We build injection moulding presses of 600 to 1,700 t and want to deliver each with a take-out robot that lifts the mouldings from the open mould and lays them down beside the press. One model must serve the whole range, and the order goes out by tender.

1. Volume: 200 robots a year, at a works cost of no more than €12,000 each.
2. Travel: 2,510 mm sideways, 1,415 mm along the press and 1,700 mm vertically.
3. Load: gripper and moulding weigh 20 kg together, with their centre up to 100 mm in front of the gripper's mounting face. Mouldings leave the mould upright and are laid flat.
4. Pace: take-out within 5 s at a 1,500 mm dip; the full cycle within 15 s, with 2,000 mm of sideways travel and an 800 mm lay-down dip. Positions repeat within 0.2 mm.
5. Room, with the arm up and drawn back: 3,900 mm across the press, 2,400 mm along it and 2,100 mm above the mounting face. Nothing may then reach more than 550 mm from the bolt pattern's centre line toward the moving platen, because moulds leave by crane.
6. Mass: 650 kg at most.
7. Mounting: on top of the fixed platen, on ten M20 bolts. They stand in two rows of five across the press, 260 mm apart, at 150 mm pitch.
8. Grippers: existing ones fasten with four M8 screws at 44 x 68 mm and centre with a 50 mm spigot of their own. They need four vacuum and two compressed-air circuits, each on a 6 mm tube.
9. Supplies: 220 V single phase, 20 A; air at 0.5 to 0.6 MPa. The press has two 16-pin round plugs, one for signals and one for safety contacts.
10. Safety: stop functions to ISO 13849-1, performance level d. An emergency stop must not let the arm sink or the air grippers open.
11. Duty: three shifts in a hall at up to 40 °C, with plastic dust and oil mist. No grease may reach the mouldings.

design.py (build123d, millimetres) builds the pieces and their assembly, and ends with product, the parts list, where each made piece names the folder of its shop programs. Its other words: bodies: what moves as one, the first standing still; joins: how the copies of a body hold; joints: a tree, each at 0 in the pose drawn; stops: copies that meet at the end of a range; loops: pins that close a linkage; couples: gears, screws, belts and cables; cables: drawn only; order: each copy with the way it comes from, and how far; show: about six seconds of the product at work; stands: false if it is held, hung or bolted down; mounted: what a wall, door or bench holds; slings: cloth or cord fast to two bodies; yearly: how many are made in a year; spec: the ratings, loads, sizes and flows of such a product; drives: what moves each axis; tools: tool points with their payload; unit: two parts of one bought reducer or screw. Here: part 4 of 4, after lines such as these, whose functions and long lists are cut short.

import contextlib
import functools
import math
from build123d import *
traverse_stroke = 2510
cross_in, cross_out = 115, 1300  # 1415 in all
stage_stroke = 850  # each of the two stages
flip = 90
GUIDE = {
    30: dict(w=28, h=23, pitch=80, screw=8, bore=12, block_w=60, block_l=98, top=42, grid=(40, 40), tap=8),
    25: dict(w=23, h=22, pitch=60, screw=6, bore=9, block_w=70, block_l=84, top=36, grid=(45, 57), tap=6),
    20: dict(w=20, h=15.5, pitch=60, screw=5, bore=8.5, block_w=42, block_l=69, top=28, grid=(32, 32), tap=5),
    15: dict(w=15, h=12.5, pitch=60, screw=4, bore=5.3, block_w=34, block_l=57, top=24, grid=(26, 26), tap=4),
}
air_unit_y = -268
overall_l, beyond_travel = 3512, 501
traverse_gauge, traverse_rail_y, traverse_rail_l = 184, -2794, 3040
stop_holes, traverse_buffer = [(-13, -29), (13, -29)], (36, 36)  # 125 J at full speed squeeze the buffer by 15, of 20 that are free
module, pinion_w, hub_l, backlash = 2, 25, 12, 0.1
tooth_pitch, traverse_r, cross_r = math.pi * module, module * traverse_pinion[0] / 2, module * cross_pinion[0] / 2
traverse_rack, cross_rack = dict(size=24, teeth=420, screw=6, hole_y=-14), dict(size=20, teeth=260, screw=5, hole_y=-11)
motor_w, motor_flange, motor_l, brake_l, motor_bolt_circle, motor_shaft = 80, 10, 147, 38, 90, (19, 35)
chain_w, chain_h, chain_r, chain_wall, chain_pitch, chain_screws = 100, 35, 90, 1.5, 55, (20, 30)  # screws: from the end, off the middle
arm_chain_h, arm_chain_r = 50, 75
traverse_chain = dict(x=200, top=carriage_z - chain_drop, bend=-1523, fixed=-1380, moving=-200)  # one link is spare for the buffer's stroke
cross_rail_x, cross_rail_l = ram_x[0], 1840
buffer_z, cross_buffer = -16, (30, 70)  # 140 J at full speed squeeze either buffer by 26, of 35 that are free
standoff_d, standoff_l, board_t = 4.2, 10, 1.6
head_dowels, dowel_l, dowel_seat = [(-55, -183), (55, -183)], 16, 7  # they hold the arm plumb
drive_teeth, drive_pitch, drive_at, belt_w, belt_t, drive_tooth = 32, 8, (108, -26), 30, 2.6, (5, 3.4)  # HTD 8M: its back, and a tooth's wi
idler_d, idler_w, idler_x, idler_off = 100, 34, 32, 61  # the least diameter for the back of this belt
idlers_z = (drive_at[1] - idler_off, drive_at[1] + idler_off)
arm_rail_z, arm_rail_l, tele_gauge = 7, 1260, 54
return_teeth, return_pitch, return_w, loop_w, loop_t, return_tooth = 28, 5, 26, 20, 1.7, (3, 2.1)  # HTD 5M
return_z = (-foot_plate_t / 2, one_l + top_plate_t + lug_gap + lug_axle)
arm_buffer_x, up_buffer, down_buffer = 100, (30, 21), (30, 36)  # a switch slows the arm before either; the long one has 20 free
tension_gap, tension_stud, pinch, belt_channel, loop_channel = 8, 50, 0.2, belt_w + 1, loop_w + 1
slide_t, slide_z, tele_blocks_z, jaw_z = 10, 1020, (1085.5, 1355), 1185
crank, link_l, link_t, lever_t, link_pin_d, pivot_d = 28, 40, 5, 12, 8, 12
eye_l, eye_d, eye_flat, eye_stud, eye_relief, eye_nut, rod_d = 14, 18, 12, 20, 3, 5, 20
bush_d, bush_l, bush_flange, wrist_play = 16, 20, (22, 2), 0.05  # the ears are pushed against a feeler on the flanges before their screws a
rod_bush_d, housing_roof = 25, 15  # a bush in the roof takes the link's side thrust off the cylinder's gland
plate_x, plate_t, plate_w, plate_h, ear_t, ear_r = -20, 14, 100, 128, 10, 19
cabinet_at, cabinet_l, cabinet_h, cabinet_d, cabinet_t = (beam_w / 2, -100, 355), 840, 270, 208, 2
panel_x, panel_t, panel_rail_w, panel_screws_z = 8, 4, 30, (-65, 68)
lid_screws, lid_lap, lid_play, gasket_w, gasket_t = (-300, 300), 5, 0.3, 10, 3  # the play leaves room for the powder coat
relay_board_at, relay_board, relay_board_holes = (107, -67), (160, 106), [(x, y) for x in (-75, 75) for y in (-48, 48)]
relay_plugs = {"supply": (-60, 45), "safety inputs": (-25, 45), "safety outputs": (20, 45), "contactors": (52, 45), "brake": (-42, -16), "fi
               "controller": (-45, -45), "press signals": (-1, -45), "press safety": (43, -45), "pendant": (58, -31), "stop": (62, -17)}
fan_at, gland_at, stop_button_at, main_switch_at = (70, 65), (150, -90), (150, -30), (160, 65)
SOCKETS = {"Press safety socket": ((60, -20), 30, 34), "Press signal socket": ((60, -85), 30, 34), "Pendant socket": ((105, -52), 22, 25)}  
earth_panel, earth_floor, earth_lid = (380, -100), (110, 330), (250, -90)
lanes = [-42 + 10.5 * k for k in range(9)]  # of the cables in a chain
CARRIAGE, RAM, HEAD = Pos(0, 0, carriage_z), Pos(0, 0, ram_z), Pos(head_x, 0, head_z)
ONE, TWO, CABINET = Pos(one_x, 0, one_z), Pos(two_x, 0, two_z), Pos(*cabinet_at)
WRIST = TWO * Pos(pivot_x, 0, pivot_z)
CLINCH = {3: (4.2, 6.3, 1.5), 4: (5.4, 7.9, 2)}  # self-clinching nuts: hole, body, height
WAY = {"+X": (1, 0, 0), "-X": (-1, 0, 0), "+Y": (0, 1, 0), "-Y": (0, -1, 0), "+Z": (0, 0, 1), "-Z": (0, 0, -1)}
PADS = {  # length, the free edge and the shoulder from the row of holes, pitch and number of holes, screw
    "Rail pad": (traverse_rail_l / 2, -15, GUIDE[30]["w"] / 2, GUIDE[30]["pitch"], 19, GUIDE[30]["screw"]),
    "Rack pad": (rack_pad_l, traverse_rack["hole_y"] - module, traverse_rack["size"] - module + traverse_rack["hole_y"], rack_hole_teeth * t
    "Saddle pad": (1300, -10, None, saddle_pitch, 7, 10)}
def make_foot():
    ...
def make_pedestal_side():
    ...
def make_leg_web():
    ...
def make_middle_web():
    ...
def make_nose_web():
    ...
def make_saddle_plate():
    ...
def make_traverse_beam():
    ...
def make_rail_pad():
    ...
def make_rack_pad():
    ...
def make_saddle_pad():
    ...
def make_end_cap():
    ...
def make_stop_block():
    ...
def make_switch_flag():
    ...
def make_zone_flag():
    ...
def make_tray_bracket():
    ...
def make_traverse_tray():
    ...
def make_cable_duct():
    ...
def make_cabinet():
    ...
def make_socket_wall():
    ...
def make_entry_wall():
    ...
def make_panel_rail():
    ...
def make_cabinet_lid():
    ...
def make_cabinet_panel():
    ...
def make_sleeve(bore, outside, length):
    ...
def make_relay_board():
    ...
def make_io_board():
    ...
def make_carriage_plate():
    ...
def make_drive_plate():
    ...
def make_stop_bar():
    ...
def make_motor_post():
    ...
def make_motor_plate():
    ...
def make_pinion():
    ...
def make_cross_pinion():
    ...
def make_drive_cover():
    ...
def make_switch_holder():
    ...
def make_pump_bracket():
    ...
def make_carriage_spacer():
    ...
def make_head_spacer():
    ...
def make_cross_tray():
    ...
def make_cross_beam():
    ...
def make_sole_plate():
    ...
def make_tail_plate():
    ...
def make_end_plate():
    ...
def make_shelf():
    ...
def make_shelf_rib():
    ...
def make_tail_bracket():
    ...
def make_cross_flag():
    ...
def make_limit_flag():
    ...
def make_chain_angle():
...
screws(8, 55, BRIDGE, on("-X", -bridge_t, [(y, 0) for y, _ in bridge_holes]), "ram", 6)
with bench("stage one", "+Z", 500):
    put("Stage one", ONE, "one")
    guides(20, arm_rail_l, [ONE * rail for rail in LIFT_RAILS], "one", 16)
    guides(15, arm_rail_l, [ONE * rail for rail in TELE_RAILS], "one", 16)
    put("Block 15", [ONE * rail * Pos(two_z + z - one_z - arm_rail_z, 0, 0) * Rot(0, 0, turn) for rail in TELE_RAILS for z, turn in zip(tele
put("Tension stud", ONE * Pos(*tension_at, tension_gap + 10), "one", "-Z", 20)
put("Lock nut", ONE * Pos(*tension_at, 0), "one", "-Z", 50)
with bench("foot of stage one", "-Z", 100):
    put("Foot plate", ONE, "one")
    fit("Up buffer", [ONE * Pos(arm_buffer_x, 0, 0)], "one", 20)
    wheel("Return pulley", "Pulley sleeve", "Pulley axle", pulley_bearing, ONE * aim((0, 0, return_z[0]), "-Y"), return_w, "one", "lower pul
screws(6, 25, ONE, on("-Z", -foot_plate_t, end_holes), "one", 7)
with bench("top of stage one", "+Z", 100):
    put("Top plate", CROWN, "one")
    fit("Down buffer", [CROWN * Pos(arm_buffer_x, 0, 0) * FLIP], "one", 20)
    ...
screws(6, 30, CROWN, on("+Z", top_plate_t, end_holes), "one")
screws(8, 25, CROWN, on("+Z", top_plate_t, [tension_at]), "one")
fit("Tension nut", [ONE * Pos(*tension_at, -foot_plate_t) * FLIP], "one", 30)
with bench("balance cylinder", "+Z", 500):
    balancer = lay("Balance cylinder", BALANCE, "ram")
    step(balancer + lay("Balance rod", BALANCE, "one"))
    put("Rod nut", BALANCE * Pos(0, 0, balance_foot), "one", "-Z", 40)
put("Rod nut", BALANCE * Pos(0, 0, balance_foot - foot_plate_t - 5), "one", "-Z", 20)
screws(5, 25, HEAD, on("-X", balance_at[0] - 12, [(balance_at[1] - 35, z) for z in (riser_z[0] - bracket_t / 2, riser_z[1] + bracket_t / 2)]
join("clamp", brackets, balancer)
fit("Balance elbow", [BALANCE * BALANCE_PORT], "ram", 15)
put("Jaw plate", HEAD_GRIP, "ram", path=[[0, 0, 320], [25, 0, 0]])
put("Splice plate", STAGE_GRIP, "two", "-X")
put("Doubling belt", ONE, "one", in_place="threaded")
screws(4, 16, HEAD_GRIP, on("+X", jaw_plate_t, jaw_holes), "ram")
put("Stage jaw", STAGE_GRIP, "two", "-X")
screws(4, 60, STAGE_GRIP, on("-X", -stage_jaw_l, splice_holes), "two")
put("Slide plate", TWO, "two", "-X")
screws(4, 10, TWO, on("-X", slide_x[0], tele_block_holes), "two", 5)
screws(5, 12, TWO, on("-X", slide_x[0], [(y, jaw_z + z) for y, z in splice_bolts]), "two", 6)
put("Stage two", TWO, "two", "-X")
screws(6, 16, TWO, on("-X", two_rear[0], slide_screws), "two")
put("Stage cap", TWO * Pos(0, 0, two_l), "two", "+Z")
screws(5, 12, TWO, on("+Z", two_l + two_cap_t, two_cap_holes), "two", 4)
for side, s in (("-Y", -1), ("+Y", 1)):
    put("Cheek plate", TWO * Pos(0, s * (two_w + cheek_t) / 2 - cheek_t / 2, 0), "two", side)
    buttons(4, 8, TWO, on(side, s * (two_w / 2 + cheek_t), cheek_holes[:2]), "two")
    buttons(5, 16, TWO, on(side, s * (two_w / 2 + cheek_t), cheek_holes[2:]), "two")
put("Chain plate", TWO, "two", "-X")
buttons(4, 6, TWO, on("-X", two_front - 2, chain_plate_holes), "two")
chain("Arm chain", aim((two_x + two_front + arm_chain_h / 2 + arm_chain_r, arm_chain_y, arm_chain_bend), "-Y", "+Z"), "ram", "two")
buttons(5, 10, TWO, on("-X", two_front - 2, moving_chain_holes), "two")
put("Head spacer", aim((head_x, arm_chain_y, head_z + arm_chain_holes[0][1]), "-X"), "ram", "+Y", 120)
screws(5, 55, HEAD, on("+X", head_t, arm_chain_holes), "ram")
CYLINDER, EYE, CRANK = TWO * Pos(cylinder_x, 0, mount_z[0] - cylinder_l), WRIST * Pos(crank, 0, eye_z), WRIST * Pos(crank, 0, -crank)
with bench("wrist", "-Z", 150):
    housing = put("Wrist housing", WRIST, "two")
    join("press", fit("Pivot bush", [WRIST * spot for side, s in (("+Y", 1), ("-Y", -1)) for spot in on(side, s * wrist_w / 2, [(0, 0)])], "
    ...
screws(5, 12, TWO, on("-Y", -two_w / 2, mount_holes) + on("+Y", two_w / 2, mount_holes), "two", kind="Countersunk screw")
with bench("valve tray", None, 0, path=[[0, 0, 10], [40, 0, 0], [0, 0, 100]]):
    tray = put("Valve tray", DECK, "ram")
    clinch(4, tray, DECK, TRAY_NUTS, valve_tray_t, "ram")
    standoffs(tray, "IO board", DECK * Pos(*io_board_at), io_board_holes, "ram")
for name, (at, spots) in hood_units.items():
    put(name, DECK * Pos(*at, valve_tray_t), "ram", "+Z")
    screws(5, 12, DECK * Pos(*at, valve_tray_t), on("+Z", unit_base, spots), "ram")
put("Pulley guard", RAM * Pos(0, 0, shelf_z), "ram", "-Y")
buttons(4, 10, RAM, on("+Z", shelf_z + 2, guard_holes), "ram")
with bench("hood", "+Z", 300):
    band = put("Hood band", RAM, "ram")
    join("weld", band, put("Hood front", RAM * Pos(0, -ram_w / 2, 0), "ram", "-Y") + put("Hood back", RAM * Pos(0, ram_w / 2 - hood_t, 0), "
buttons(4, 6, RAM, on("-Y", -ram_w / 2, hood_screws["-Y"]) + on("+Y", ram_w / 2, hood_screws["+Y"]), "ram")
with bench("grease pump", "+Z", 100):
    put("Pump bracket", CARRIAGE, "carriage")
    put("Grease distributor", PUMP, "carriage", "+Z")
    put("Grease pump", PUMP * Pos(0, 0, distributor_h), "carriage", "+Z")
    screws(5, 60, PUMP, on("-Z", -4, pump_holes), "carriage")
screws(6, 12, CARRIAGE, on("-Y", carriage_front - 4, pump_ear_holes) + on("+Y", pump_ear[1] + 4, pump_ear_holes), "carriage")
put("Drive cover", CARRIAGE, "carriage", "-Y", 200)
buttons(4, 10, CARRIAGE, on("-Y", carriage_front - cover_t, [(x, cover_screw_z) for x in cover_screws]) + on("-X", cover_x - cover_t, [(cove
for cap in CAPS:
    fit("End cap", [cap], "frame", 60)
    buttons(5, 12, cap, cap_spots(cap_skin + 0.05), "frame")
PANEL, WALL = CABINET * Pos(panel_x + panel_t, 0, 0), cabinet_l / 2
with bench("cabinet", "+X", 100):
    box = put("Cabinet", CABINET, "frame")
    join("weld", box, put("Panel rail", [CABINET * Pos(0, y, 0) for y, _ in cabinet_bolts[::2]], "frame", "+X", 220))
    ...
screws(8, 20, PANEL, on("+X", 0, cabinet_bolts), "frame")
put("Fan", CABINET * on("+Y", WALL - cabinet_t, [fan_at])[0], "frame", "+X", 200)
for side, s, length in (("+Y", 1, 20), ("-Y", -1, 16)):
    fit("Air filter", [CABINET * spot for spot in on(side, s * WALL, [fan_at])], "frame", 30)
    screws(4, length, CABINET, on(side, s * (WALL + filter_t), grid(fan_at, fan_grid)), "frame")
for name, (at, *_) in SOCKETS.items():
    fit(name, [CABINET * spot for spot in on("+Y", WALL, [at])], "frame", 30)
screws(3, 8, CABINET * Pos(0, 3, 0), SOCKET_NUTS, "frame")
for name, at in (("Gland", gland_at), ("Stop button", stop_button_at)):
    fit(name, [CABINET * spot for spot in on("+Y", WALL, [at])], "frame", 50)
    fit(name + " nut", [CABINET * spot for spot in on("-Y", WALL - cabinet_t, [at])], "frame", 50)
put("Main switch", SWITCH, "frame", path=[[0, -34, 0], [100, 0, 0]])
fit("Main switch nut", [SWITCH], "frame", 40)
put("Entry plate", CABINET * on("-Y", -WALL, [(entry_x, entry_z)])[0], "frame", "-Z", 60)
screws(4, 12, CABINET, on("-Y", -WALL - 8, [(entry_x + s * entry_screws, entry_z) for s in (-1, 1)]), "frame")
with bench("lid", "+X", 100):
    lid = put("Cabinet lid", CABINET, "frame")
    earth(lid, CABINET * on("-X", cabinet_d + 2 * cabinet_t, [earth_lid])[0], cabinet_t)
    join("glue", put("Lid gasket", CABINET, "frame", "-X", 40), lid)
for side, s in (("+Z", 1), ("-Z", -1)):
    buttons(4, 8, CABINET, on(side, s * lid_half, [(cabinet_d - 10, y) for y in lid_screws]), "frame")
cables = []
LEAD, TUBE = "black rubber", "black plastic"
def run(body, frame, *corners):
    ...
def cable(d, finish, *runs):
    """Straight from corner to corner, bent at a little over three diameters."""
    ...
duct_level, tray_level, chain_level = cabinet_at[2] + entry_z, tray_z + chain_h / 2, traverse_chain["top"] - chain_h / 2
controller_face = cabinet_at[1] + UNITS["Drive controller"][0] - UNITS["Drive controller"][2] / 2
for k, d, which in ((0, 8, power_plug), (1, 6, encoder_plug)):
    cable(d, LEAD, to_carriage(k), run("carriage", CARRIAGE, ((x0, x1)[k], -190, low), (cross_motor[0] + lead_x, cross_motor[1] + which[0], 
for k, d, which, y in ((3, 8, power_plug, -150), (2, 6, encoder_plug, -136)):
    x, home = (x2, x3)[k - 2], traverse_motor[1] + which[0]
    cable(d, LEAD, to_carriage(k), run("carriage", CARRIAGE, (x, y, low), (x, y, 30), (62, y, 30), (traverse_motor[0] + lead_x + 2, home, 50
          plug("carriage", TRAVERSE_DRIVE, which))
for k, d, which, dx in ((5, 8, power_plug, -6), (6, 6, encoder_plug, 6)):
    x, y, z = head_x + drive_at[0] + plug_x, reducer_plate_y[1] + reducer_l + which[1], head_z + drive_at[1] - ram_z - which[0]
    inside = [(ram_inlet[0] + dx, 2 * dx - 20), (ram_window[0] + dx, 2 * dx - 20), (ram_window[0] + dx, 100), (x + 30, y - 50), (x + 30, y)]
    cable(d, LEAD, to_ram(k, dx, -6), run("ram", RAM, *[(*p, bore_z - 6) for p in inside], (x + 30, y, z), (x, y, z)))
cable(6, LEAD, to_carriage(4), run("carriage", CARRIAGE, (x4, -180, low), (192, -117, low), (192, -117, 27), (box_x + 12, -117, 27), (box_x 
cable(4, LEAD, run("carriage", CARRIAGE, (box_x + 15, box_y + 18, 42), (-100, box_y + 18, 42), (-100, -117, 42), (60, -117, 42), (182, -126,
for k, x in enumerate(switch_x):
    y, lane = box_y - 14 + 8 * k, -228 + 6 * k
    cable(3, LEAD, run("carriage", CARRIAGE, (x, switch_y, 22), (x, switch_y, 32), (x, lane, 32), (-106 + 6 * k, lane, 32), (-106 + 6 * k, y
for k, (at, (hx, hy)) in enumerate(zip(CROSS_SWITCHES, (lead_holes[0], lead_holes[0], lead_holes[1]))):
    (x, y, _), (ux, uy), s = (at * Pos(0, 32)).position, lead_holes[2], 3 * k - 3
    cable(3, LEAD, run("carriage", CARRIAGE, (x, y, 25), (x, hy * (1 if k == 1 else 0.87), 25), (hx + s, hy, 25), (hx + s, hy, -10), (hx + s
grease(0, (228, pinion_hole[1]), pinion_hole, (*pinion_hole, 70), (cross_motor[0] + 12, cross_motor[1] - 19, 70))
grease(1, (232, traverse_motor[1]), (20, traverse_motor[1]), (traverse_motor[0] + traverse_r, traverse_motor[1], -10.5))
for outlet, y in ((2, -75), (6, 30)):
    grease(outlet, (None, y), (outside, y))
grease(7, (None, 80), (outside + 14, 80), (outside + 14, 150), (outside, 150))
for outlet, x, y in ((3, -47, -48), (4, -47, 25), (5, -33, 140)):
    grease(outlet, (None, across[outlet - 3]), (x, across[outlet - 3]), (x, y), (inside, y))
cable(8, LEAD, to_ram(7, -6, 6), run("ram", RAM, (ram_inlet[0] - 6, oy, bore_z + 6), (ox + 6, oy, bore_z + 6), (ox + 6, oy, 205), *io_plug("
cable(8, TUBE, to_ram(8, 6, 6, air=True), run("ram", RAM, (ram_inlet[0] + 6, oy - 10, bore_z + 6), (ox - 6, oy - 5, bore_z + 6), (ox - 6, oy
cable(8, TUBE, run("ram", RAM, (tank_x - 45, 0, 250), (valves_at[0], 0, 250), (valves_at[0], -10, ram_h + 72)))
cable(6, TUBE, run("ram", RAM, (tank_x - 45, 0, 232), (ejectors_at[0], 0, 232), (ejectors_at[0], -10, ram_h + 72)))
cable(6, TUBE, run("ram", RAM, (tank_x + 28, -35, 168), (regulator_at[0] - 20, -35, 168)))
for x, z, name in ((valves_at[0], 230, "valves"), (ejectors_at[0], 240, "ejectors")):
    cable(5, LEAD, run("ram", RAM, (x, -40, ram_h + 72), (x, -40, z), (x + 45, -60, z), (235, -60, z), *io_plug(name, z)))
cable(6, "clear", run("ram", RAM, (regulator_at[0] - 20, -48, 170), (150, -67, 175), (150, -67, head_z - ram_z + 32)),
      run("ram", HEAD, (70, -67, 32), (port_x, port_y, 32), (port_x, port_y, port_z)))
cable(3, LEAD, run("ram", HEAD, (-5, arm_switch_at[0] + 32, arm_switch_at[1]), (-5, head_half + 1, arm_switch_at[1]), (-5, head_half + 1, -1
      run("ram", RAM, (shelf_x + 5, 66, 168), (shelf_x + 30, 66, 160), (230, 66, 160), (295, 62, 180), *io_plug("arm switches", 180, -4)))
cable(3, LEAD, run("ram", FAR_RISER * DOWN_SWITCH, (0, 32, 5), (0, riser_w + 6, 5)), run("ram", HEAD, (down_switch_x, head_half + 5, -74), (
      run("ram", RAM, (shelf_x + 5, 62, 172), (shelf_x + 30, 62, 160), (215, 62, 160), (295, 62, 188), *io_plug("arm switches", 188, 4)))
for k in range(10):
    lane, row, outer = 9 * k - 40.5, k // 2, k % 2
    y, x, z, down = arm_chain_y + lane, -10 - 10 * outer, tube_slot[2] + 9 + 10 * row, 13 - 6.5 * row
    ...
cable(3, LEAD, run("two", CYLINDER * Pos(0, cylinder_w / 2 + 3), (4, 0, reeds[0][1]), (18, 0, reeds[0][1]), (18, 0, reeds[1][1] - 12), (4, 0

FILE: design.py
# in the cabinet
def relay_plug(name, depth):
    y, z = relay_board_at[0] + relay_plugs[name][0], relay_board_at[1] + relay_plugs[name][1]
    return [(depth, y, z), (panel_x + standoff_l + board_t + 10, y, z)]


def socket(name):
    x, z = SOCKETS[name][0]
    return [(x, WALL - 18, z), (x, 370, z)]


for d, *corners in (
        (10, (gland_at[0], WALL + 28, gland_at[1]), (gland_at[0], 380, gland_at[1]), (175, 380, -30), (175, 380, 42.5)),  # mains to the main switch
        (6, (main_switch_at[0], 385, 87.5), (main_switch_at[0], 385, 122), (55, 275, 122), (55, 275, 101)),  # and on to the breaker
        (3, (gland_at[0], WALL + 28, gland_at[1]), (gland_at[0], 392, gland_at[1]), (40, earth_panel[0] + 5, earth_panel[1]), (16, earth_panel[0] + 5, earth_panel[1])),  # earth: panel, cabinet, lid
        (3, (16, earth_panel[0] - 5, earth_panel[1]), (40, earth_panel[0] - 5, earth_panel[1]), (earth_floor[0] - 5, earth_floor[1], -110), (earth_floor[0] - 5, earth_floor[1], -132)),
        (3, (earth_floor[0] + 5, earth_floor[1], -132), (earth_floor[0] + 5, earth_floor[1], -115), (170, 160, -115), (180, earth_lid[0] - 5, earth_lid[1]), (cabinet_d + 1, earth_lid[0] - 5, earth_lid[1])),
        (6, (40, 278, 19), (40, 278, -70), (40, 255, -70)), (6, (45, 228, -35), (45, 228, 20)),  # breaker, filter, contactors, drives
        (6, (85, 228, 100), (85, 228, 122), (85, 180, 122), (85, 180, 100)), (6, (97, 180, 60), (135, 180, 60), (135, 20, 60)),
        (4, (30, 200, -35), (30, 200, -2), (30, 70, -2), (30, 70, 15)), (4, (40, 28, 60), (40, 20, 60)),  # to the power supply, and 24 V to the controller
        (5, (52, 335, 90), (140, 335, 90), (140, 20, 90)),  # braking resistor
        (3, (110, WALL - 27, 30), (110, 360, 30), (145, 300, 30), (145, 55, 30), (117, 55, 30)),  # fan
        (4, (50, 47, 15), *relay_plug("supply", 50)), (6, (75, 20, -92), *relay_plug("controller", 75)),
        (6, (55, 95, 12), *relay_plug("safety inputs", 55)), (6, (55, 127, 12), *relay_plug("safety outputs", 55)),
        (4, (50, 170, 20), *relay_plug("contactors", 50)), (4, (62, 220, 20), (62, 220, 0), *relay_plug("contactors", 62)),
        (4, (62, 20, -60), *relay_plug("brake", 62)), (4, (50, 20, -85), *relay_plug("field", 50)),
        (4, (stop_button_at[0], WALL - 45, stop_button_at[1]), *relay_plug("stop", stop_button_at[0])),
        (6, *socket("Press safety socket"), (75, 310, -100), *relay_plug("press safety", 75)),
        (6, *socket("Press signal socket"), (90, 310, -112), *relay_plug("press signals", 90)),
        (4, *socket("Pendant socket"), (110, 310, -98), *relay_plug("pendant", 110)), (5, *socket("Pendant socket"), (122, 310, -60), (122, 20, -60))):
    cable(d, LEAD, run("frame", CABINET, *corners))
x = traverse_chain["x"] + lanes[8]  # the low-pressure switch
cable(4, LEAD, run("frame", HOME, (101, air_unit_y - 20, 182), (101, -340, 182), (101, -480, 272), (101, -620, 272), (x, -620, 272), (x, -570, duct_level),
                   (x, controller_face - 85, duct_level), (x, controller_face - 25, 300), (x, controller_face, 300)))

if __name__ == "__main__":
    assembly = Compound(children=[
        *[at * make_foot() for at in places["Foot"]],  # Foot
        *[at * make_pedestal_side() for at in places["Pedestal side"]],  # Pedestal side
        *[at * make_leg_web() for at in places["Leg web"]],  # Leg web
        *[at * make_middle_web() for at in places["Middle web"]],  # Middle web
        *[at * make_nose_web() for at in places["Nose web"]],  # Nose web
        *[at * make_saddle_plate() for at in places["Saddle plate"]],  # Saddle plate
        *[at * make_traverse_beam() for at in places["Traverse beam"]],  # Traverse beam
        *[at * make_rail_pad() for at in places["Rail pad"]],  # Rail pad
        *[at * make_rack_pad() for at in places["Rack pad"]],  # Rack pad
        *[at * make_saddle_pad() for at in places["Saddle pad"]],  # Saddle pad
        *[at * make_rail(30, traverse_rail_l) for at in places["Rail 30"]],  # Rail 30
        *[at * make_block(30) for at in places["Block 30"]],  # Block 30
        *[at * make_rack(*traverse_rack.values()) for at in places["Traverse rack"]],  # Traverse rack
        *[at * make_switch_flag() for at in places["Switch flag"]],  # Switch flag
        *[at * make_zone_flag() for at in places["Zone flag"]],  # Zone flag
        *[at * make_tray_bracket() for at in places["Tray bracket"]],  # Tray bracket
        *[at * make_traverse_tray() for at in places["Traverse tray"]],  # Traverse tray
        *[at * make_cable_duct() for at in places["Cable duct"]],  # Cable duct
        *[at * make_filter_regulator() for at in places["Filter regulator"]],  # Filter regulator
        *[at * make_carriage_plate() for at in places["Carriage plate"]],  # Carriage plate
        *[at * make_drive_plate() for at in places["Drive plate"]],  # Drive plate
        *[at * make_reducer() for at in places["Traverse reducer"]],  # Traverse reducer
        *[at * make_reducer_output() for at in places["Traverse reducer output"]],  # Traverse reducer output
        *[at * make_reducer_input() for at in places["Traverse reducer input"]],  # Traverse reducer input
        *[at * make_pinion() for at in places["Pinion"]],  # Pinion
        *[at * make_stop_block() for at in places["Stop block"]],  # Stop block
        *[at * make_buffer(*traverse_buffer) for at in places["Traverse buffer"]],  # Traverse buffer
        *[at * make_chain_end(chain_h) for at in places["Traverse chain end"]],  # Traverse chain end
        *[at * make_chain(*CHAINS["Traverse chain"]) for at in places["Traverse chain"]],  # Traverse chain
        *[at * make_carriage_spacer() for at in places["Carriage spacer"]],  # Carriage spacer
        *[at * make_block(25) for at in places["Block 25"]],  # Block 25
        *[at * make_stop_bar() for at in places["Stop bar"]],  # Stop bar
        *[at * make_block_switch() for at in places["Block switch"]],  # Block switch
        *[at * make_junction_box() for at in places["Junction box"]],  # Junction box
        *[at * make_switch_holder() for at in places["Switch holder"]],  # Switch holder
        *[at * make_barrel_switch() for at in places["Barrel switch"]],  # Barrel switch
        *[at * make_nut(12, 18, 6) for at in places["Switch nut"]],  # Switch nut
        *[at * make_cross_tray() for at in places["Cross tray"]],  # Cross tray
        *[at * make_cross_beam() for at in places["Cross beam"]],  # Cross beam
        *[at * make_sole_plate() for at in places["Sole plate"]],  # Sole plate
        *[at * make_tail_plate() for at in places["Tail plate"]],  # Tail plate
        *[at * make_end_plate() for at in places["End plate"]],  # End plate
        *[at * make_shelf_rib() for at in places["Shelf rib"]],  # Shelf rib
        *[at * make_shelf() for at in places["Shelf"]],  # Shelf
        *[at * make_grommet() for at in places["Grommet"]],  # Grommet
        *[at * make_rail(25, cross_rail_l) for at in places["Rail 25"]],  # Rail 25
        *[at * make_rack(*cross_rack.values()) for at in places["Cross rack"]],  # Cross rack
        *[at * make_cross_flag() for at in places["Cross flag"]],  # Cross flag
        *[at * make_limit_flag() for at in places["Limit flag"]],  # Limit flag
        *[at * make_tail_bracket() for at in places["Tail bracket"]],  # Tail bracket
        *[at * make_buffer(*cross_buffer) for at in places["Tail buffer"]],  # Tail buffer
        *[at * make_motor_post() for at in places["Motor post"]],  # Motor post
        *[at * make_motor_plate() for at in places["Motor plate"]],  # Motor plate
        *[at * make_reducer() for at in places["Crosswise reducer"]],  # Crosswise reducer
        *[at * make_reducer_output() for at in places["Crosswise reducer output"]],  # Crosswise reducer output
        *[at * make_reducer_input() for at in places["Crosswise reducer input"]],  # Crosswise reducer input
        *[at * make_cross_pinion() for at in places["Cross pinion"]],  # Cross pinion
        *[at * make_motor(motor_l) for at in places["Traverse motor"]],  # Traverse motor
        *[at * make_rotor() for at in places["Traverse motor rotor"]],  # Traverse motor rotor
        *[at * make_motor(motor_l) for at in places["Crosswise motor"]],  # Crosswise motor
        *[at * make_rotor() for at in places["Crosswise motor rotor"]],  # Crosswise motor rotor
        *[at * make_chain_angle() for at in places["Chain angle"]],  # Chain angle
        *[at * make_chain_end(chain_h) for at in places["Cross chain end"]],  # Cross chain end
        *[at * make_chain(*CHAINS["Cross chain"]) for at in places["Cross chain"]],  # Cross chain
        *[at * make_dowel() for at in places["Dowel"]],  # Dowel
        *[at * make_head_plate() for at in places["Head plate"]],  # Head plate
        *[at * make_buffer(*cross_buffer) for at in places["Head buffer"]],  # Head buffer
        *[at * make_axle_bar() for at in places["Axle bar"]],  # Axle bar
        *[at * make_idler() for at in places["Idler"]],  # Idler
        *[at * make_outer_ring(6201) for at in places["Bearing 6201 outer ring"]],  # Bearing 6201 outer ring
        *[at * make_outer_ring(6001) for at in places["Bearing 6001 outer ring"]],  # Bearing 6001 outer ring
        *[at * make_inner_ring(6201) for at in places["Bearing 6201 inner ring"]],  # Bearing 6201 inner ring
        *[at * make_inner_ring(6001) for at in places["Bearing 6001 inner ring"]],  # Bearing 6001 inner ring
        *[at * make_idler_sleeve() for at in places["Idler sleeve"]],  # Idler sleeve
        *[at * make_bearing_spacer() for at in places["Bearing spacer"]],  # Bearing spacer
        *[at * make_idler_axle() for at in places["Idler axle"]],  # Idler axle
        *[at * make_clip(*CLIPS[9]) for at in places["Clip 9"]],  # Clip 9
        *[at * make_reducer_plate() for at in places["Reducer plate"]],  # Reducer plate
        *[at * make_reducer() for at in places["Vertical reducer"]],  # Vertical reducer
        *[at * make_reducer_output() for at in places["Vertical reducer output"]],  # Vertical reducer output
        *[at * make_reducer_input() for at in places["Vertical reducer input"]],  # Vertical reducer input
        *[at * make_drive_pulley() for at in places["Drive pulley"]],  # Drive pulley
        *[at * make_motor(motor_l + brake_l) for at in places["Vertical motor"]],  # Vertical motor
        *[at * make_rotor() for at in places["Vertical motor rotor"]],  # Vertical motor rotor
        *[at * make_block_switch() for at in places["Arm switch"]],  # Arm switch
        *[at * make_riser() for at in places["Riser"]],  # Riser
        *[at * make_block(20) for at in places["Block 20"]],  # Block 20
        *[at * make_cylinder_bracket() for at in places["Cylinder bracket"]],  # Cylinder bracket
        *[at * make_belt_bridge() for at in places["Belt bridge"]],  # Belt bridge
        *[at * make_head_jaw() for at in places["Head jaw"]],  # Head jaw
        *[at * make_jaw_plate() for at in places["Jaw plate"]],  # Jaw plate
        *[at * make_stage_one() for at in places["Stage one"]],  # Stage one
        *[at * make_rail(20, arm_rail_l) for at in places["Rail 20"]],  # Rail 20
        *[at * make_rail(15, arm_rail_l) for at in places["Rail 15"]],  # Rail 15
        *[at * make_block(15) for at in places["Block 15"]],  # Block 15
        *[at * make_belt_clamp() for at in places["Belt clamp"]],  # Belt clamp
        *[at * make_clamp_plate() for at in places["Clamp plate"]],  # Clamp plate
        *[at * make_foot_plate() for at in places["Foot plate"]],  # Foot plate
        *[at * make_buffer(*up_buffer) for at in places["Up buffer"]],  # Up buffer
        *[at * make_buffer(*down_buffer) for at in places["Down buffer"]],  # Down buffer
        *[at * make_return_pulley() for at in places["Return pulley"]],  # Return pulley
        *[at * make_pulley_sleeve() for at in places["Pulley sleeve"]],  # Pulley sleeve
        *[at * make_pulley_axle() for at in places["Pulley axle"]],  # Pulley axle
        *[at * make_tension_stud() for at in places["Tension stud"]],  # Tension stud
        *[at * make_nut(8, 13, 4) for at in places["Lock nut"]],  # Lock nut
        *[at * make_top_plate() for at in places["Top plate"]],  # Top plate
        *[at * make_nut(8, 13, 6.8) for at in places["Tension nut"]],  # Tension nut
        *[at * make_pulley_lug() for at in places["Pulley lug"]],  # Pulley lug
        *[at * make_main_belt() for at in places["Main belt"]],  # Main belt
        *[at * make_balance_cylinder() for at in places["Balance cylinder"]],  # Balance cylinder
        *[at * make_balance_rod() for at in places["Balance rod"]],  # Balance rod
        *[at * make_nut(10, 16, 5) for at in places["Rod nut"]],  # Rod nut
        *[at * make_fitting(6, False) for at in places["Balance elbow"]],  # Balance elbow
        *[at * make_slide_plate() for at in places["Slide plate"]],  # Slide plate
        *[at * make_stage_jaw() for at in places["Stage jaw"]],  # Stage jaw
        *[at * make_splice_plate() for at in places["Splice plate"]],  # Splice plate
        *[at * make_doubling_belt() for at in places["Doubling belt"]],  # Doubling belt
        *[at * make_stage_two() for at in places["Stage two"]],  # Stage two
        *[at * make_stage_cap() for at in places["Stage cap"]],  # Stage cap
        *[at * make_cheek_plate() for at in places["Cheek plate"]],  # Cheek plate
        *[at * make_chain_plate() for at in places["Chain plate"]],  # Chain plate
        *[at * make_chain_end(arm_chain_h) for at in places["Arm chain end"]],  # Arm chain end
        *[at * make_chain(*CHAINS["Arm chain"]) for at in places["Arm chain"]],  # Arm chain
        *[at * make_head_spacer() for at in places["Head spacer"]],  # Head spacer
        *[at * make_wrist_housing() for at in places["Wrist housing"]],  # Wrist housing
        *[at * make_bush() for at in places["Pivot bush"]],  # Pivot bush
        *[at * make_rod_bush() for at in places["Rod bush"]],  # Rod bush
        *[at * make_nut(6, 10, 3) for at in places["Stop nut"]],  # Stop nut
        *[at * make_wrist_cylinder() for at in places["Wrist cylinder"]],  # Wrist cylinder
        *[at * make_wrist_rod() for at in places["Wrist cylinder rod"]],  # Wrist cylinder rod
        *[at * make_rod_eye() for at in places["Rod eye"]],  # Rod eye
        *[at * make_nut(10, 16, eye_nut) for at in places["Eye nut"]],  # Eye nut
        *[at * make_fitting(6, True) for at in places["Flow control"]],  # Flow control
        *[at * make_reed_switch() for at in places["Reed switch"]],  # Reed switch
        *[at * make_wrist_mount() for at in places["Wrist mount"]],  # Wrist mount
        *[at * make_tool_plate() for at in places["Tool plate"]],  # Tool plate
        *[at * make_hinge_ear() for at in places["Hinge ear"]],  # Hinge ear
        *[at * make_flip_lever() for at in places["Flip lever"]],  # Flip lever
        *[at * make_link() for at in places["Link"]],  # Link
        *[at * make_link_pin() for at in places["Link pin"]],  # Link pin
        *[at * make_clip(*CLIPS[6]) for at in places["Clip 6"]],  # Clip 6
        *[at * make_pivot_pin() for at in places["Pivot pin"]],  # Pivot pin
        *[at * make_tube_bar() for at in places["Tube bar"]],  # Tube bar
        *[at * make_fitting(20, False) for at in places["Tool fitting"]],  # Tool fitting
        *[at * make_valve_tray() for at in places["Valve tray"]],  # Valve tray
        *[at * make_clinch_nut(4) for at in places["Clinch nut M4"]],  # Clinch nut M4
        *[at * make_sleeve(3, standoff_d, standoff_l) for at in places["Standoff"]],  # Standoff
        *[at * make_io_board() for at in places["IO board"]],  # IO board
        *[at * make_hood_unit("Valve manifold") for at in places["Valve manifold"]],  # Valve manifold
        *[at * make_hood_unit("Vacuum generator") for at in places["Vacuum generator"]],  # Vacuum generator
        *[at * make_hood_unit("Air reservoir") for at in places["Air reservoir"]],  # Air reservoir
        *[at * make_hood_unit("Balance regulator") for at in places["Balance regulator"]],  # Balance regulator
        *[at * make_pulley_guard() for at in places["Pulley guard"]],  # Pulley guard
        *[at * make_hood_band() for at in places["Hood band"]],  # Hood band
        *[at * make_hood_front() for at in places["Hood front"]],  # Hood front
        *[at * make_hood_back() for at in places["Hood back"]],  # Hood back
        *[at * make_pump_bracket() for at in places["Pump bracket"]],  # Pump bracket
        *[at * make_distributor() for at in places["Grease distributor"]],  # Grease distributor
        *[at * make_grease_pump() for at in places["Grease pump"]],  # Grease pump
        *[at * make_drive_cover() for at in places["Drive cover"]],  # Drive cover

        *[at * make_end_cap() for at in places["End cap"]],  # End cap
        *[at * make_cabinet() for at in places["Cabinet"]],  # Cabinet
        *[at * make_panel_rail() for at in places["Panel rail"]],  # Panel rail
        *[at * make_socket_wall() for at in places["Socket wall"]],  # Socket wall
        *[at * make_entry_wall() for at in places["Entry wall"]],  # Entry wall
        *[at * make_clinch_nut(3) for at in places["Clinch nut M3"]],  # Clinch nut M3
        *[at * make_earth_stud() for at in places["Earth stud"]],  # Earth stud
        *[at * make_sleeve(4.3, 8, 0.8) for at in places["Ring terminal"]],  # Ring terminal
        *[at * make_nut(4, 7, 3.2) for at in places["Earth nut"]],  # Earth nut
        *[at * make_cabinet_panel() for at in places["Cabinet panel"]],  # Cabinet panel
        *[at * make_relay_board() for at in places["Relay board"]],  # Relay board
        *[at * make_panel_unit("Drive controller") for at in places["Drive controller"]],  # Drive controller
        *[at * make_panel_unit("Power supply") for at in places["Power supply"]],  # Power supply
        *[at * make_panel_unit("Safety controller") for at in places["Safety controller"]],  # Safety controller
        *[at * make_panel_unit("First contactor") for at in places["First contactor"]],  # First contactor
        *[at * make_panel_unit("Second contactor") for at in places["Second contactor"]],  # Second contactor
        *[at * make_panel_unit("Mains filter") for at in places["Mains filter"]],  # Mains filter
        *[at * make_panel_unit("Circuit breaker") for at in places["Circuit breaker"]],  # Circuit breaker
        *[at * make_panel_unit("Braking resistor") for at in places["Braking resistor"]],  # Braking resistor
        *[at * make_fan() for at in places["Fan"]],  # Fan
        *[at * make_filter() for at in places["Air filter"]],  # Air filter
        *[at * make_socket(*SOCKETS["Press safety socket"][1:]) for at in places["Press safety socket"]],  # Press safety socket
        *[at * make_socket(*SOCKETS["Press signal socket"][1:]) for at in places["Press signal socket"]],  # Press signal socket
        *[at * make_socket(*SOCKETS["Pendant socket"][1:]) for at in places["Pendant socket"]],  # Pendant socket
        *[at * make_gland() for at in places["Gland"]],  # Gland
        *[at * make_gland_nut(20) for at in places["Gland nut"]],  # Gland nut
        *[at * make_stop_button() for at in places["Stop button"]],  # Stop button
        *[at * make_gland_nut(22) for at in places["Stop button nut"]],  # Stop button nut
        *[at * make_main_switch() for at in places["Main switch"]],  # Main switch
        *[at * make_gland_nut(22) for at in places["Main switch nut"]],  # Main switch nut
        *[at * make_entry_plate() for at in places["Entry plate"]],  # Entry plate
        *[at * make_cabinet_lid() for at in places["Cabinet lid"]],  # Cabinet lid
        *[at * make_gasket() for at in places["Lid gasket"]],  # Lid gasket
        *[at * make_screw("Button screw", 4, 6) for at in places["Button screw M4x6"]],  # Button screw M4x6
        *[at * make_screw("Button screw", 4, 8) for at in places["Button screw M4x8"]],  # Button screw M4x8
        *[at * make_screw("Button screw", 4, 10) for at in places["Button screw M4x10"]],  # Button screw M4x10
        *[at * make_screw("Button screw", 5, 10) for at in places["Button screw M5x10"]],  # Button screw M5x10
        *[at * make_screw("Button screw", 5, 12) for at in places["Button screw M5x12"]],  # Button screw M5x12
        *[at * make_screw("Button screw", 5, 16) for at in places["Button screw M5x16"]],  # Button screw M5x16
        *[at * make_screw("Cap screw", 3, 8) for at in places["Cap screw M3x8"]],  # Cap screw M3x8
        *[at * make_screw("Cap screw", 3, 12) for at in places["Cap screw M3x12"]],  # Cap screw M3x12
        *[at * make_screw("Cap screw", 4, 6) for at in places["Cap screw M4x6"]],  # Cap screw M4x6
        *[at * make_screw("Cap screw", 4, 10) for at in places["Cap screw M4x10"]],  # Cap screw M4x10
        *[at * make_screw("Cap screw", 4, 12) for at in places["Cap screw M4x12"]],  # Cap screw M4x12
        *[at * make_screw("Cap screw", 4, 16) for at in places["Cap screw M4x16"]],  # Cap screw M4x16
        *[at * make_screw("Cap screw", 4, 20) for at in places["Cap screw M4x20"]],  # Cap screw M4x20
        *[at * make_screw("Cap screw", 4, 25) for at in places["Cap screw M4x25"]],  # Cap screw M4x25
        *[at * make_screw("Cap screw", 4, 30) for at in places["Cap screw M4x30"]],  # Cap screw M4x30
        *[at * make_screw("Cap screw", 4, 35) for at in places["Cap screw M4x35"]],  # Cap screw M4x35
        *[at * make_screw("Cap screw", 4, 60) for at in places["Cap screw M4x60"]],  # Cap screw M4x60
        *[at * make_screw("Cap screw", 5, 8) for at in places["Cap screw M5x8"]],  # Cap screw M5x8
        *[at * make_screw("Cap screw", 5, 10) for at in places["Cap screw M5x10"]],  # Cap screw M5x10
        *[at * make_screw("Cap screw", 5, 12) for at in places["Cap screw M5x12"]],  # Cap screw M5x12
        *[at * make_screw("Cap screw", 5, 16) for at in places["Cap screw M5x16"]],  # Cap screw M5x16
        *[at * make_screw("Cap screw", 5, 20) for at in places["Cap screw M5x20"]],  # Cap screw M5x20
        *[at * make_screw("Cap screw", 5, 25) for at in places["Cap screw M5x25"]],  # Cap screw M5x25
        *[at * make_screw("Cap screw", 5, 35) for at in places["Cap screw M5x35"]],  # Cap screw M5x35
        *[at * make_screw("Cap screw", 5, 55) for at in places["Cap screw M5x55"]],  # Cap screw M5x55
        *[at * make_screw("Cap screw", 5, 60) for at in places["Cap screw M5x60"]],  # Cap screw M5x60
        *[at * make_screw("Cap screw", 6, 10) for at in places["Cap screw M6x10"]],  # Cap screw M6x10
        *[at * make_screw("Cap screw", 6, 12) for at in places["Cap screw M6x12"]],  # Cap screw M6x12
        *[at * make_screw("Cap screw", 6, 16) for at in places["Cap screw M6x16"]],  # Cap screw M6x16
        *[at * make_screw("Cap screw", 6, 20) for at in places["Cap screw M6x20"]],  # Cap screw M6x20
        *[at * make_screw("Cap screw", 6, 25) for at in places["Cap screw M6x25"]],  # Cap screw M6x25
        *[at * make_screw("Cap screw", 6, 30) for at in places["Cap screw M6x30"]],  # Cap screw M6x30
        *[at * make_screw("Cap screw", 6, 35) for at in places["Cap screw M6x35"]],  # Cap screw M6x35
        *[at * make_screw("Cap screw", 6, 130) for at in places["Cap screw M6x130"]],  # Cap screw M6x130
        *[at * make_screw("Cap screw", 8, 12) for at in places["Cap screw M8x12"]],  # Cap screw M8x12
        *[at * make_screw("Cap screw", 8, 16) for at in places["Cap screw M8x16"]],  # Cap screw M8x16
        *[at * make_screw("Cap screw", 8, 20) for at in places["Cap screw M8x20"]],  # Cap screw M8x20
        *[at * make_screw("Cap screw", 8, 25) for at in places["Cap screw M8x25"]],  # Cap screw M8x25
        *[at * make_screw("Cap screw", 8, 35) for at in places["Cap screw M8x35"]],  # Cap screw M8x35
        *[at * make_screw("Cap screw", 8, 45) for at in places["Cap screw M8x45"]],  # Cap screw M8x45
        *[at * make_screw("Cap screw", 8, 55) for at in places["Cap screw M8x55"]],  # Cap screw M8x55
        *[at * make_screw("Cap screw", 8, 110) for at in places["Cap screw M8x110"]],  # Cap screw M8x110
        *[at * make_screw("Cap screw", 10, 20) for at in places["Cap screw M10x20"]],  # Cap screw M10x20
        *[at * make_screw("Cap screw", 10, 30) for at in places["Cap screw M10x30"]],  # Cap screw M10x30
        *[at * make_screw("Countersunk screw", 3, 6) for at in places["Countersunk screw M3x6"]],  # Countersunk screw M3x6
        *[at * make_screw("Countersunk screw", 3, 10) for at in places["Countersunk screw M3x10"]],  # Countersunk screw M3x10
        *[at * make_screw("Countersunk screw", 5, 12) for at in places["Countersunk screw M5x12"]],  # Countersunk screw M5x12
        *[at * make_screw("Hex bolt", 6, 16) for at in places["Hex bolt M6x16"]],  # Hex bolt M6x16
        *[at * make_screw("Set screw", 5, 5) for at in places["Set screw M5x5"]],  # Set screw M5x5
    ])


def threads(shape):
    return [{"male": "male" in h, "d": h["tap"], "pitch": h["pitch"], "from": point(h["at"]), "to": point(h["at"] + h["way"] * h["tap_depth"])} for h in shape.holes if "tap" in h]


def made(material, finish, *names, **words):
    return {name: {"folder": name.lower().replace(" ", "_"), "material": material, "finish": finish, **words} for name in names}


def bought(what, material, finish, grams=None, shape=None, **words):
    """A unit from a catalogue, with the threads of its shape."""
    return {"bought": what, "material": material, "finish": finish, **({"grams": grams} if grams else {}), **({"threads": threads(shape)} if shape and threads(shape) else {}), **words}


def point(at):
    return [round(v, 3) for v in getattr(at, "position", at)]


def servo(axis, watts, ratio, brake=""):
    name, gears = f"AC servo motor 220 V {watts} W 3000 rpm, 80 flange, 17-bit encoder{brake}", f"planetary reducer {ratio}:1, 90 flange"
    return {f"{axis} motor": bought(name, ALLOY, "black paint", round(2.4 * watts) + 700 * bool(brake)), f"{axis} motor rotor": bought(name, "steel C45", "steel", 900),
            f"{axis} reducer": bought(gears, "steel C45", "steel", 2300, make_reducer()), f"{axis} reducer output": bought(gears, "steel C45", "steel", 750),
            f"{axis} reducer input": bought(gears, "steel C45", "steel", 220)}


def hinge(name, body, at, axis, **words):
    return {"name": name, "type": "hinge", "on": body, "moves": name, "at": point(at), "axis": list(WAY[axis]), **words}


def slide(name, body, moves, at, axis, start, end):
    return {"name": name, "type": "slide", "on": body, "moves": moves, "at": point(at), "axis": list(WAY[axis]), "range": [start, end]}


def drive(joint, axis, watts, ratio, radius, **words):
    """What a 3000 rpm motor gives at the joint through its reducer and a wheel."""
    force = watts / (100 * math.pi) * ratio / radius * 1000
    return {"joint": joint, "by": [f"{axis} motor-1", f"{axis} motor rotor-1"], "rated": math.floor(0.95 * force), "peak": math.floor(2.85 * force), "speed": math.floor(100 * math.pi / ratio * radius), **words}


STEEL, SHEET, ALLOY, WHITE, BLACK = "mild steel S235", "steel DC01", "aluminium 6061-T6", "white paint", "black paint"
BALANCER = f"round air cylinder {balance_bore} x {balance_stroke}, low friction"
FLIPPER = f"compact air cylinder {wrist_bore} x {wrist_stroke + 2 * wrist_reserve}, double acting"
SERVOS = {"Traverse": (1000, 9), "Crosswise": (750, 5), "Vertical": (1000, 15)}
drive_per_mm, return_per_mm = 360 / (drive_teeth * drive_pitch), 360 / (return_teeth * return_pitch)
wrist_torque = math.floor(0.5 * math.pi * (wrist_bore ** 2 - rod_d ** 2) / 4 * crank / 1000)  # at 0.5 MPa

product = {
    "name": "Three-axis servo take-out robot for injection moulding presses",
    "yearly": 200,
    "pieces": {
        **made(STEEL, WHITE, "Foot", "Pedestal side", "Leg web", "Middle web", "Nose web", "Saddle plate", "Traverse beam", "Cross beam", "Sole plate", "Tail plate", "End plate",
               "Shelf", "Shelf rib", "Tray bracket", "Pump bracket", "Chain angle", "Panel rail", *PADS),
        **made(SHEET, WHITE, "Drive cover", "Hood front", "Hood back", "Hood band", "Pulley guard", "Cabinet", "Socket wall", "Entry wall", "Cabinet lid"),
        **made(SHEET, "light grey paint", "Traverse tray"),
        **made("structural steel S355", "light grey paint", "Cross tray"),
        **made("structural steel S355", "blackened steel", "Top plate"),
        **made(SHEET, "dark grey paint", "Cable duct"),
        **made(SHEET, "#4a5578 paint", "Chain plate"),
        **made(SHEET, "zinc steel", "Cabinet panel", "Valve tray", "Cross flag", "Limit flag", "Cheek plate"),
        **made(STEEL, "zinc steel", "Switch flag", "Zone flag", "Drive plate"),
        **made("ABS", "white plastic", "End cap"),
        **made("FR4", "green plastic", "Relay board", "IO board"),
        **made("steel C45", "blackened steel", "Pinion", "Cross pinion", "Stop bar", "Belt clamp", "Hinge ear", "Flip lever", "Link"),
        **made("steel C45", "blackened steel", "Rod eye", threads=[{"male": True, "d": 10, "pitch": 1.5, "from": [0, 0, eye_l + eye_relief], "to": [0, 0, eye_l + eye_stud]}]),
        **made("alloy steel 42CrMo4", "steel", "Pivot pin", "Link pin"),
        **made("steel C45", "steel", "Idler axle", "Pulley axle", "Idler sleeve", "Pulley sleeve", "Bearing spacer"),
        **made(STEEL, "light grey paint", "Stop block", "Tail bracket"),
        **made(ALLOY, "aluminium", "Carriage plate", "Motor post", "Motor plate", "Carriage spacer", "Head spacer", "Head plate", "Axle bar", "Idler", "Reducer plate",
               "Cylinder bracket", "Belt bridge", "Head jaw", "Stage jaw", "Jaw plate", "Splice plate", "Slide plate"),
        **made(ALLOY, "grey anodised aluminium", "Wrist mount"),
        **made(ALLOY, "aluminium", "Switch holder", threads=threads(make_switch_holder())),
        **made(ALLOY, "grey anodised aluminium", "Wrist housing", threads=threads(make_wrist_housing())),
        **made(ALLOY, "black anodised", "Riser", "Foot plate", "Pulley lug", "Clamp plate", "Tool plate", "Tube bar"),
        **made("aluminium 6063-T6", WHITE, "Stage one", "Stage two"),
        **made(ALLOY, WHITE, "Stage cap"),
        **{f"Rail {size}": bought(f"profile guide rail, size {size}", "bearing steel 100Cr6", "#b09868 paint") for size in GUIDE},
        **{f"Block {size}": bought(f"{kind}, size {size}", "bearing steel 100Cr6", "dark grey paint", grams, make_block(size)) for size, kind, grams in (
            (30, "ball guide block with wipers", 900), (25, "flanged ball guide block with wipers and oil cartridge", 610),
            (20, "ball guide block with wipers and oil cartridge", 290), (15, "ball guide block with wipers and oil cartridge", 180))},
        **{name: bought(f"hardened and ground rack, module {module}, {rack['size']} x {rack['size']}", "steel C45", "blackened steel") for name, rack in (("Traverse rack", traverse_rack), ("Cross rack", cross_rack))},
        **servo("Traverse", *SERVOS["Traverse"]), **servo("Crosswise", *SERVOS["Crosswise"]), **servo("Vertical", *SERVOS["Vertical"], ", 24 V holding brake 4 N m"),
        "Drive pulley": bought("HTD 8M timing pulley, 32 teeth, keyed 20 bore", "steel C45", "blackened steel", None, make_drive_pulley()),
        "Return pulley": bought("HTD 5M idler pulley, 28 teeth", ALLOY, "aluminium"),
        "Main belt": bought("HTD 8M toothed belt, 30 wide, steel cord", "rubber", "light grey rubber"),
        "Doubling belt": bought("HTD 5M toothed belt, 20 wide, steel cord", "rubber", "light grey rubber"),
        **{f"Bearing {number} {ring} ring": {"bought": f"BEARING {number}"} for number in BEARINGS for ring in ("inner", "outer")},
        "Pivot bush": bought(f"flanged sintered bronze bush {pivot_d} x {bush_d} x {bush_l}", "phosphor bronze", "bronze"),
        "Rod bush": bought(f"sintered bronze bush {rod_d} x {rod_bush_d} x {housing_roof}", "phosphor bronze", "bronze"),
        **{name: bought(f"urethane buffer {d} x {l} with M8 stud", "TPU", "#e07818 plastic", None, make_buffer(d, l))
           for name, (d, l) in (("Traverse buffer", traverse_buffer), ("Tail buffer", cross_buffer), ("Head buffer", cross_buffer), ("Up buffer", up_buffer), ("Down buffer", down_buffer))},
        **{name: bought(f"cable chain {chain_w} x {h}, radius {r}", "PA6", "black plastic", round(1.4 * (a + b + math.pi * r)), flexible=True) for name, (h, r, a, b, _) in CHAINS.items()},
        **{name + " end": bought(f"cable chain {chain_w} x {h}, radius {r}", "PA6", "black plastic", None, make_chain_end(h)) for name, (h, r, *_) in CHAINS.items()},
        "Balance cylinder": bought(BALANCER, ALLOY, BLACK, 1000, make_balance_cylinder()), "Balance rod": bought(BALANCER, "steel C45", "chrome", 950, make_balance_rod()),
        "Balance elbow": bought("push-in elbow M10 x 1 for 6 mm tube", "PA6", "black plastic", 15, make_fitting(6, False)),
        "Wrist cylinder": bought(FLIPPER, ALLOY, "aluminium", 950, make_wrist_cylinder()),
        "Wrist cylinder rod": bought(FLIPPER, "steel C45", "chrome", 330, make_wrist_rod()),
        "Flow control": bought("flow control elbow M10 x 1 for 6 mm tube", "PA6", "black plastic", 20, make_fitting(6, True)),
        "Tool fitting": bought("bulkhead elbow M10 x 1 for 6 mm tube", "PA6", "black plastic", 20, make_fitting(20, False)),
        "Filter regulator": bought("air filter regulator G1/4 with lockable shut-off and exhaust valve, gauge and low-pressure switch", ALLOY, "dark grey paint", 650),
        "Valve manifold": bought("manifold with seven 24 V 1 W solenoid coils and silencers: a 5/3 valve with closed centre, two bistable 5/2 valves and a 3/2 valve", ALLOY, "aluminium", 950),
        "Vacuum generator": bought("four vacuum ejectors, each with a 24 V 1 W valve and a vacuum switch", ALLOY, "aluminium", 550),
        "Air reservoir": bought("air reservoir 1 litre, 10 bar", ALLOY, "aluminium", 900),
        "Balance regulator": bought("relieving precision air regulator G1/4", ALLOY, "dark grey paint", 300),
        "Grease distributor": bought("progressive grease distributor, eight outlets", STEEL, "zinc steel", 2400),
        "Grease pump": bought("electric grease pump 24 V 28 W with cartridge and timer", "PA6", "black plastic", 1900, make_grease_pump()),
        "Barrel switch": bought("inductive proximity switch M12, shielded, range 2 mm, 24 V", "brass C360", "chrome", 35, make_barrel_switch()),
        "Block switch": bought("inductive proximity switch 18 x 32, front sensing, range 5 mm, 24 V", "PA6", "#e0b020 plastic", 20),
        "Arm switch": bought("inductive proximity switch 18 x 32, top sensing, range 5 mm, 24 V", "PA6", "#e0b020 plastic", 20),
        "Reed switch": bought("cylinder reed switch 24 V", "PA6", "black plastic", 5),
        "Junction box": bought("sensor junction box, six ports, 24 V", "PA6", "black plastic", 90),
        **{name: bought(what, ALLOY, "dark grey paint", grams) for name, what, grams in (
            ("Drive controller", "robot controller with three servo drives, 220 V 4.2 kVA", 6500), ("Power supply", "power supply 24 V 6.5 A", 600),
            ("Safety controller", "two-channel safety controller 24 V with delayed outputs, PL d", 400),
            *[(f"{which} contactor", "contactor 25 A with mirror contact, 24 V coil", 400) for which in ("First", "Second")], ("Mains filter", "mains filter 250 V 20 A", 350),
            ("Circuit breaker", "two-pole circuit breaker 20 A", 230), ("Braking resistor", "braking resistor 50 ohm 200 W", 400))},
        "Fan": bought("fan 92 x 25, 24 V 3 W", "PBT-GF30", "black plastic", 100, make_fan()),
        "Air filter": bought("filter grille with mat for a 92 fan", "ABS", "light grey plastic", 40),
        "Lid gasket": bought(f"self-adhesive foam seal {gasket_w} x {gasket_t}", "foam", "black rubber"),
        **{name: bought(f"round panel socket, {pins} pins, keyed", ALLOY, "aluminium", grams) for name, pins, grams in zip(SOCKETS, (16, 16, 12), (60, 60, 35))},
        "Gland": bought("cable gland M20", "PA6", "black plastic", 14, make_gland()), "Gland nut": bought("lock nut M20", "PA6", "black plastic", 3, make_gland_nut(20)),
        "Stop button": bought("emergency stop button 22 mm, two contacts", "PA6", "#c0281e plastic", 60, make_stop_button()),
        "Stop button nut": bought("lock nut M22", "PA6", "black plastic", 3, make_gland_nut(22)),
        "Main switch": bought("two-pole rotary isolator 25 A, 22 mm mounting", "PA6", "black plastic", 120, make_main_switch()),
        "Main switch nut": bought("lock nut M22", "PA6", "black plastic", 3, make_gland_nut(22)),
        "Grommet": bought("rubber grommet, 34 hole, 5 wall, 28 bore", "rubber", "black rubber"),
        "Ring terminal": bought("ring terminal M4", "copper", "zinc steel"),
        "Earth stud": {"bought": "STUD M4x12"}, "Earth nut": {"bought": "ISO4032 M4"}, **{f"Clinch nut M{m}": {"bought": f"CLINCH M{m}"} for m in CLINCH},
        "Tension stud": {"bought": f"ROD M8x{tension_stud}"}, "Tension nut": {"bought": "ISO4032 M8"}, "Lock nut": {"bought": "ISO4035 M8"},
        "Entry plate": bought("cable entry plate with nine seals", "PA6", "black plastic", 35),
        "Standoff": {"bought": "STANDOFF M3x10"}, "Dowel": {"bought": f"ISO2338 8x{dowel_l}"}, "Clip 6": {"bought": "DIN6799 6"}, "Clip 9": {"bought": "DIN6799 9"},

        "Rod nut": {"bought": "ISO4035 M10x1.25"}, "Eye nut": {"bought": "ISO4035 M10"}, "Stop nut": {"bought": "ISO4035 M6"}, "Switch nut": {"bought": "ISO4035 M12x1"},
        # Screws are of class 10.9 or better and go in with medium thread lock, but for those in the end caps, the fan and the boards
        **{name: {"bought": standard} for name, standard in fasteners.items()}},
    "bodies": bodies,
    "joins": joins,
    "joints": [
        slide("traverse", "frame", "carriage", CARRIAGE, "-Y", 0, traverse_stroke),
        slide("crosswise", "carriage", "ram", RAM, "-X", -cross_in, cross_out),
        slide("vertical", "ram", "one", HEAD, "-Z", 0, stage_stroke),
        slide("telescope", "one", "two", TWO * Pos(0, 0, jaw_z), "-Z", 0, stage_stroke),
        {**hinge("wrist", "two", WRIST, "-Y", range=[0, flip]), "moves": "tool"},
        hinge("link", "tool", CRANK, "-Y"), slide("rod", "two", "rod", EYE, "+Z", 0, wrist_stroke),
        *[hinge(f"{axis} {part}", body, at, way) for axis, body, at, way in (("traverse", "carriage", TRAVERSE_DRIVE, "+Z"), ("crosswise", "carriage", CROSS_DRIVE, "+Z"), ("vertical", "ram", LIFT_DRIVE, "+Y"))
          for part in ("wheel", "rotor")],
        *[hinge(name, "ram", HEAD * Pos(idler_x, 0, z), "+Y") for name, z in zip(("lower idler", "upper idler"), idlers_z)],  # the back of the main belt turns them
        *[hinge(name, "one", ONE * Pos(0, 0, z), "+Y") for name, z in zip(("lower pulley", "upper pulley"), return_z)]],
    "loops": [{"between": ["link", "rod"], "at": point(EYE), "axis": [0, 1, 0]}],
    "stops": [{"joint": joint, "at": at, "between": [a + "-1" * ("-" not in a), b + "-1" * ("-" not in b)]} for joint, at, a, b in (
        ("traverse", 0, "Carriage plate", "Traverse buffer-2"), ("traverse", traverse_stroke, "Carriage plate", "Traverse buffer"),
        ("crosswise", -cross_in, "Head buffer", "Stop bar"), ("crosswise", cross_out, "Tail buffer", "Stop bar"),
        ("vertical", 0, "Up buffer", "Head plate"), ("vertical", stage_stroke, "Down buffer", "Head plate"),
        ("wrist", 0, "Tool plate", "Hex bolt M6x16"), ("wrist", flip, "Tool plate", "Hex bolt M6x16-2"))],
    "couples": [
        {"follows": "traverse wheel", "drive": "traverse", "ratio": math.degrees(1 / traverse_r), "between": ["Pinion-1", "Traverse rack-1"]},
        {"follows": "crosswise wheel", "drive": "crosswise", "ratio": math.degrees(1 / cross_r), "between": ["Cross pinion-1", "Cross rack-1"]},
        {"follows": "vertical wheel", "drive": "vertical", "ratio": drive_per_mm, "between": ["Drive pulley-1", "Belt clamp-1"], "belt": "Main belt-1"},
        *[{"follows": f"{axis.lower()} rotor", "drive": f"{axis.lower()} wheel", "ratio": ratio, "between": [f"{axis} reducer input-1", f"{axis} reducer output-1"], "unit": True} for axis, (_, ratio) in SERVOS.items()],
        {"follows": "lower pulley", "drive": "vertical", "ratio": -return_per_mm, "between": ["Return pulley-1", "Head jaw-1"], "belt": "Doubling belt-1"},
        {"follows": "upper pulley", "drive": "lower pulley", "between": ["Return pulley-2", "Return pulley-1"], "belt": "Doubling belt-1"},
        {"follows": "telescope", "drive": "lower pulley", "ratio": -1 / return_per_mm, "between": ["Stage jaw-1", "Return pulley-1"], "belt": "Doubling belt-1"}],
    "slings": [["Traverse chain-1", "frame", "carriage"], ["Cross chain-1", "carriage", "ram"], ["Arm chain-1", "ram", "two"]],
    # The balance cylinder is no drive: at 0.4 MPa it takes 275 N of the arm's weight off the vertical motor, which is rated here without it.
    # The wrist is rated at 0.5 MPa and peaks at 0.6; air holds it on either stop bolt, and it isn't stopped between them
    "drives": [
        drive("traverse", "Traverse", *SERVOS["Traverse"], traverse_r), drive("crosswise", "Crosswise", *SERVOS["Crosswise"], cross_r),
        drive("vertical", "Vertical", *SERVOS["Vertical"], math.degrees(1 / drive_per_mm), brake=True),
        {"joint": "wrist", "by": ["Wrist cylinder-1", "Wrist cylinder rod-1"], "rated": wrist_torque, "peak": math.floor(1.2 * wrist_torque), "speed": 120}],
    "tools": [{"on": "Tool plate-1", "at": point(WRIST * Pos(plate_x - plate_t, 0, 0)), "payload_kg": 20}],
    "cables": cables,
    "order": benches[0],
    "show": [{"move": {"crosswise": 700}, "seconds": 1}, {"move": {"vertical": 600}, "seconds": 1.1}, {"move": {"crosswise": 600}, "seconds": 0.4},
             {"move": {"vertical": 0}, "seconds": 1.1}, {"move": {"traverse": 1400, "wrist": flip}, "seconds": 2.1}, {"move": {"vertical": 430}, "seconds": 0.8},
             {"move": {"vertical": 0}, "seconds": 0.8}, {"move": {"traverse": 0, "crosswise": 0, "wrist": 0}, "seconds": 2.1}],
    "stands": False, "mounted": ["Foot-1"],  # ten M20 bolts of the press hold it on the fixed platen
    "spec": {"size": [2181, overall_l, 1906], "grams": 585000, "volts": 220, "watts": 4230}}
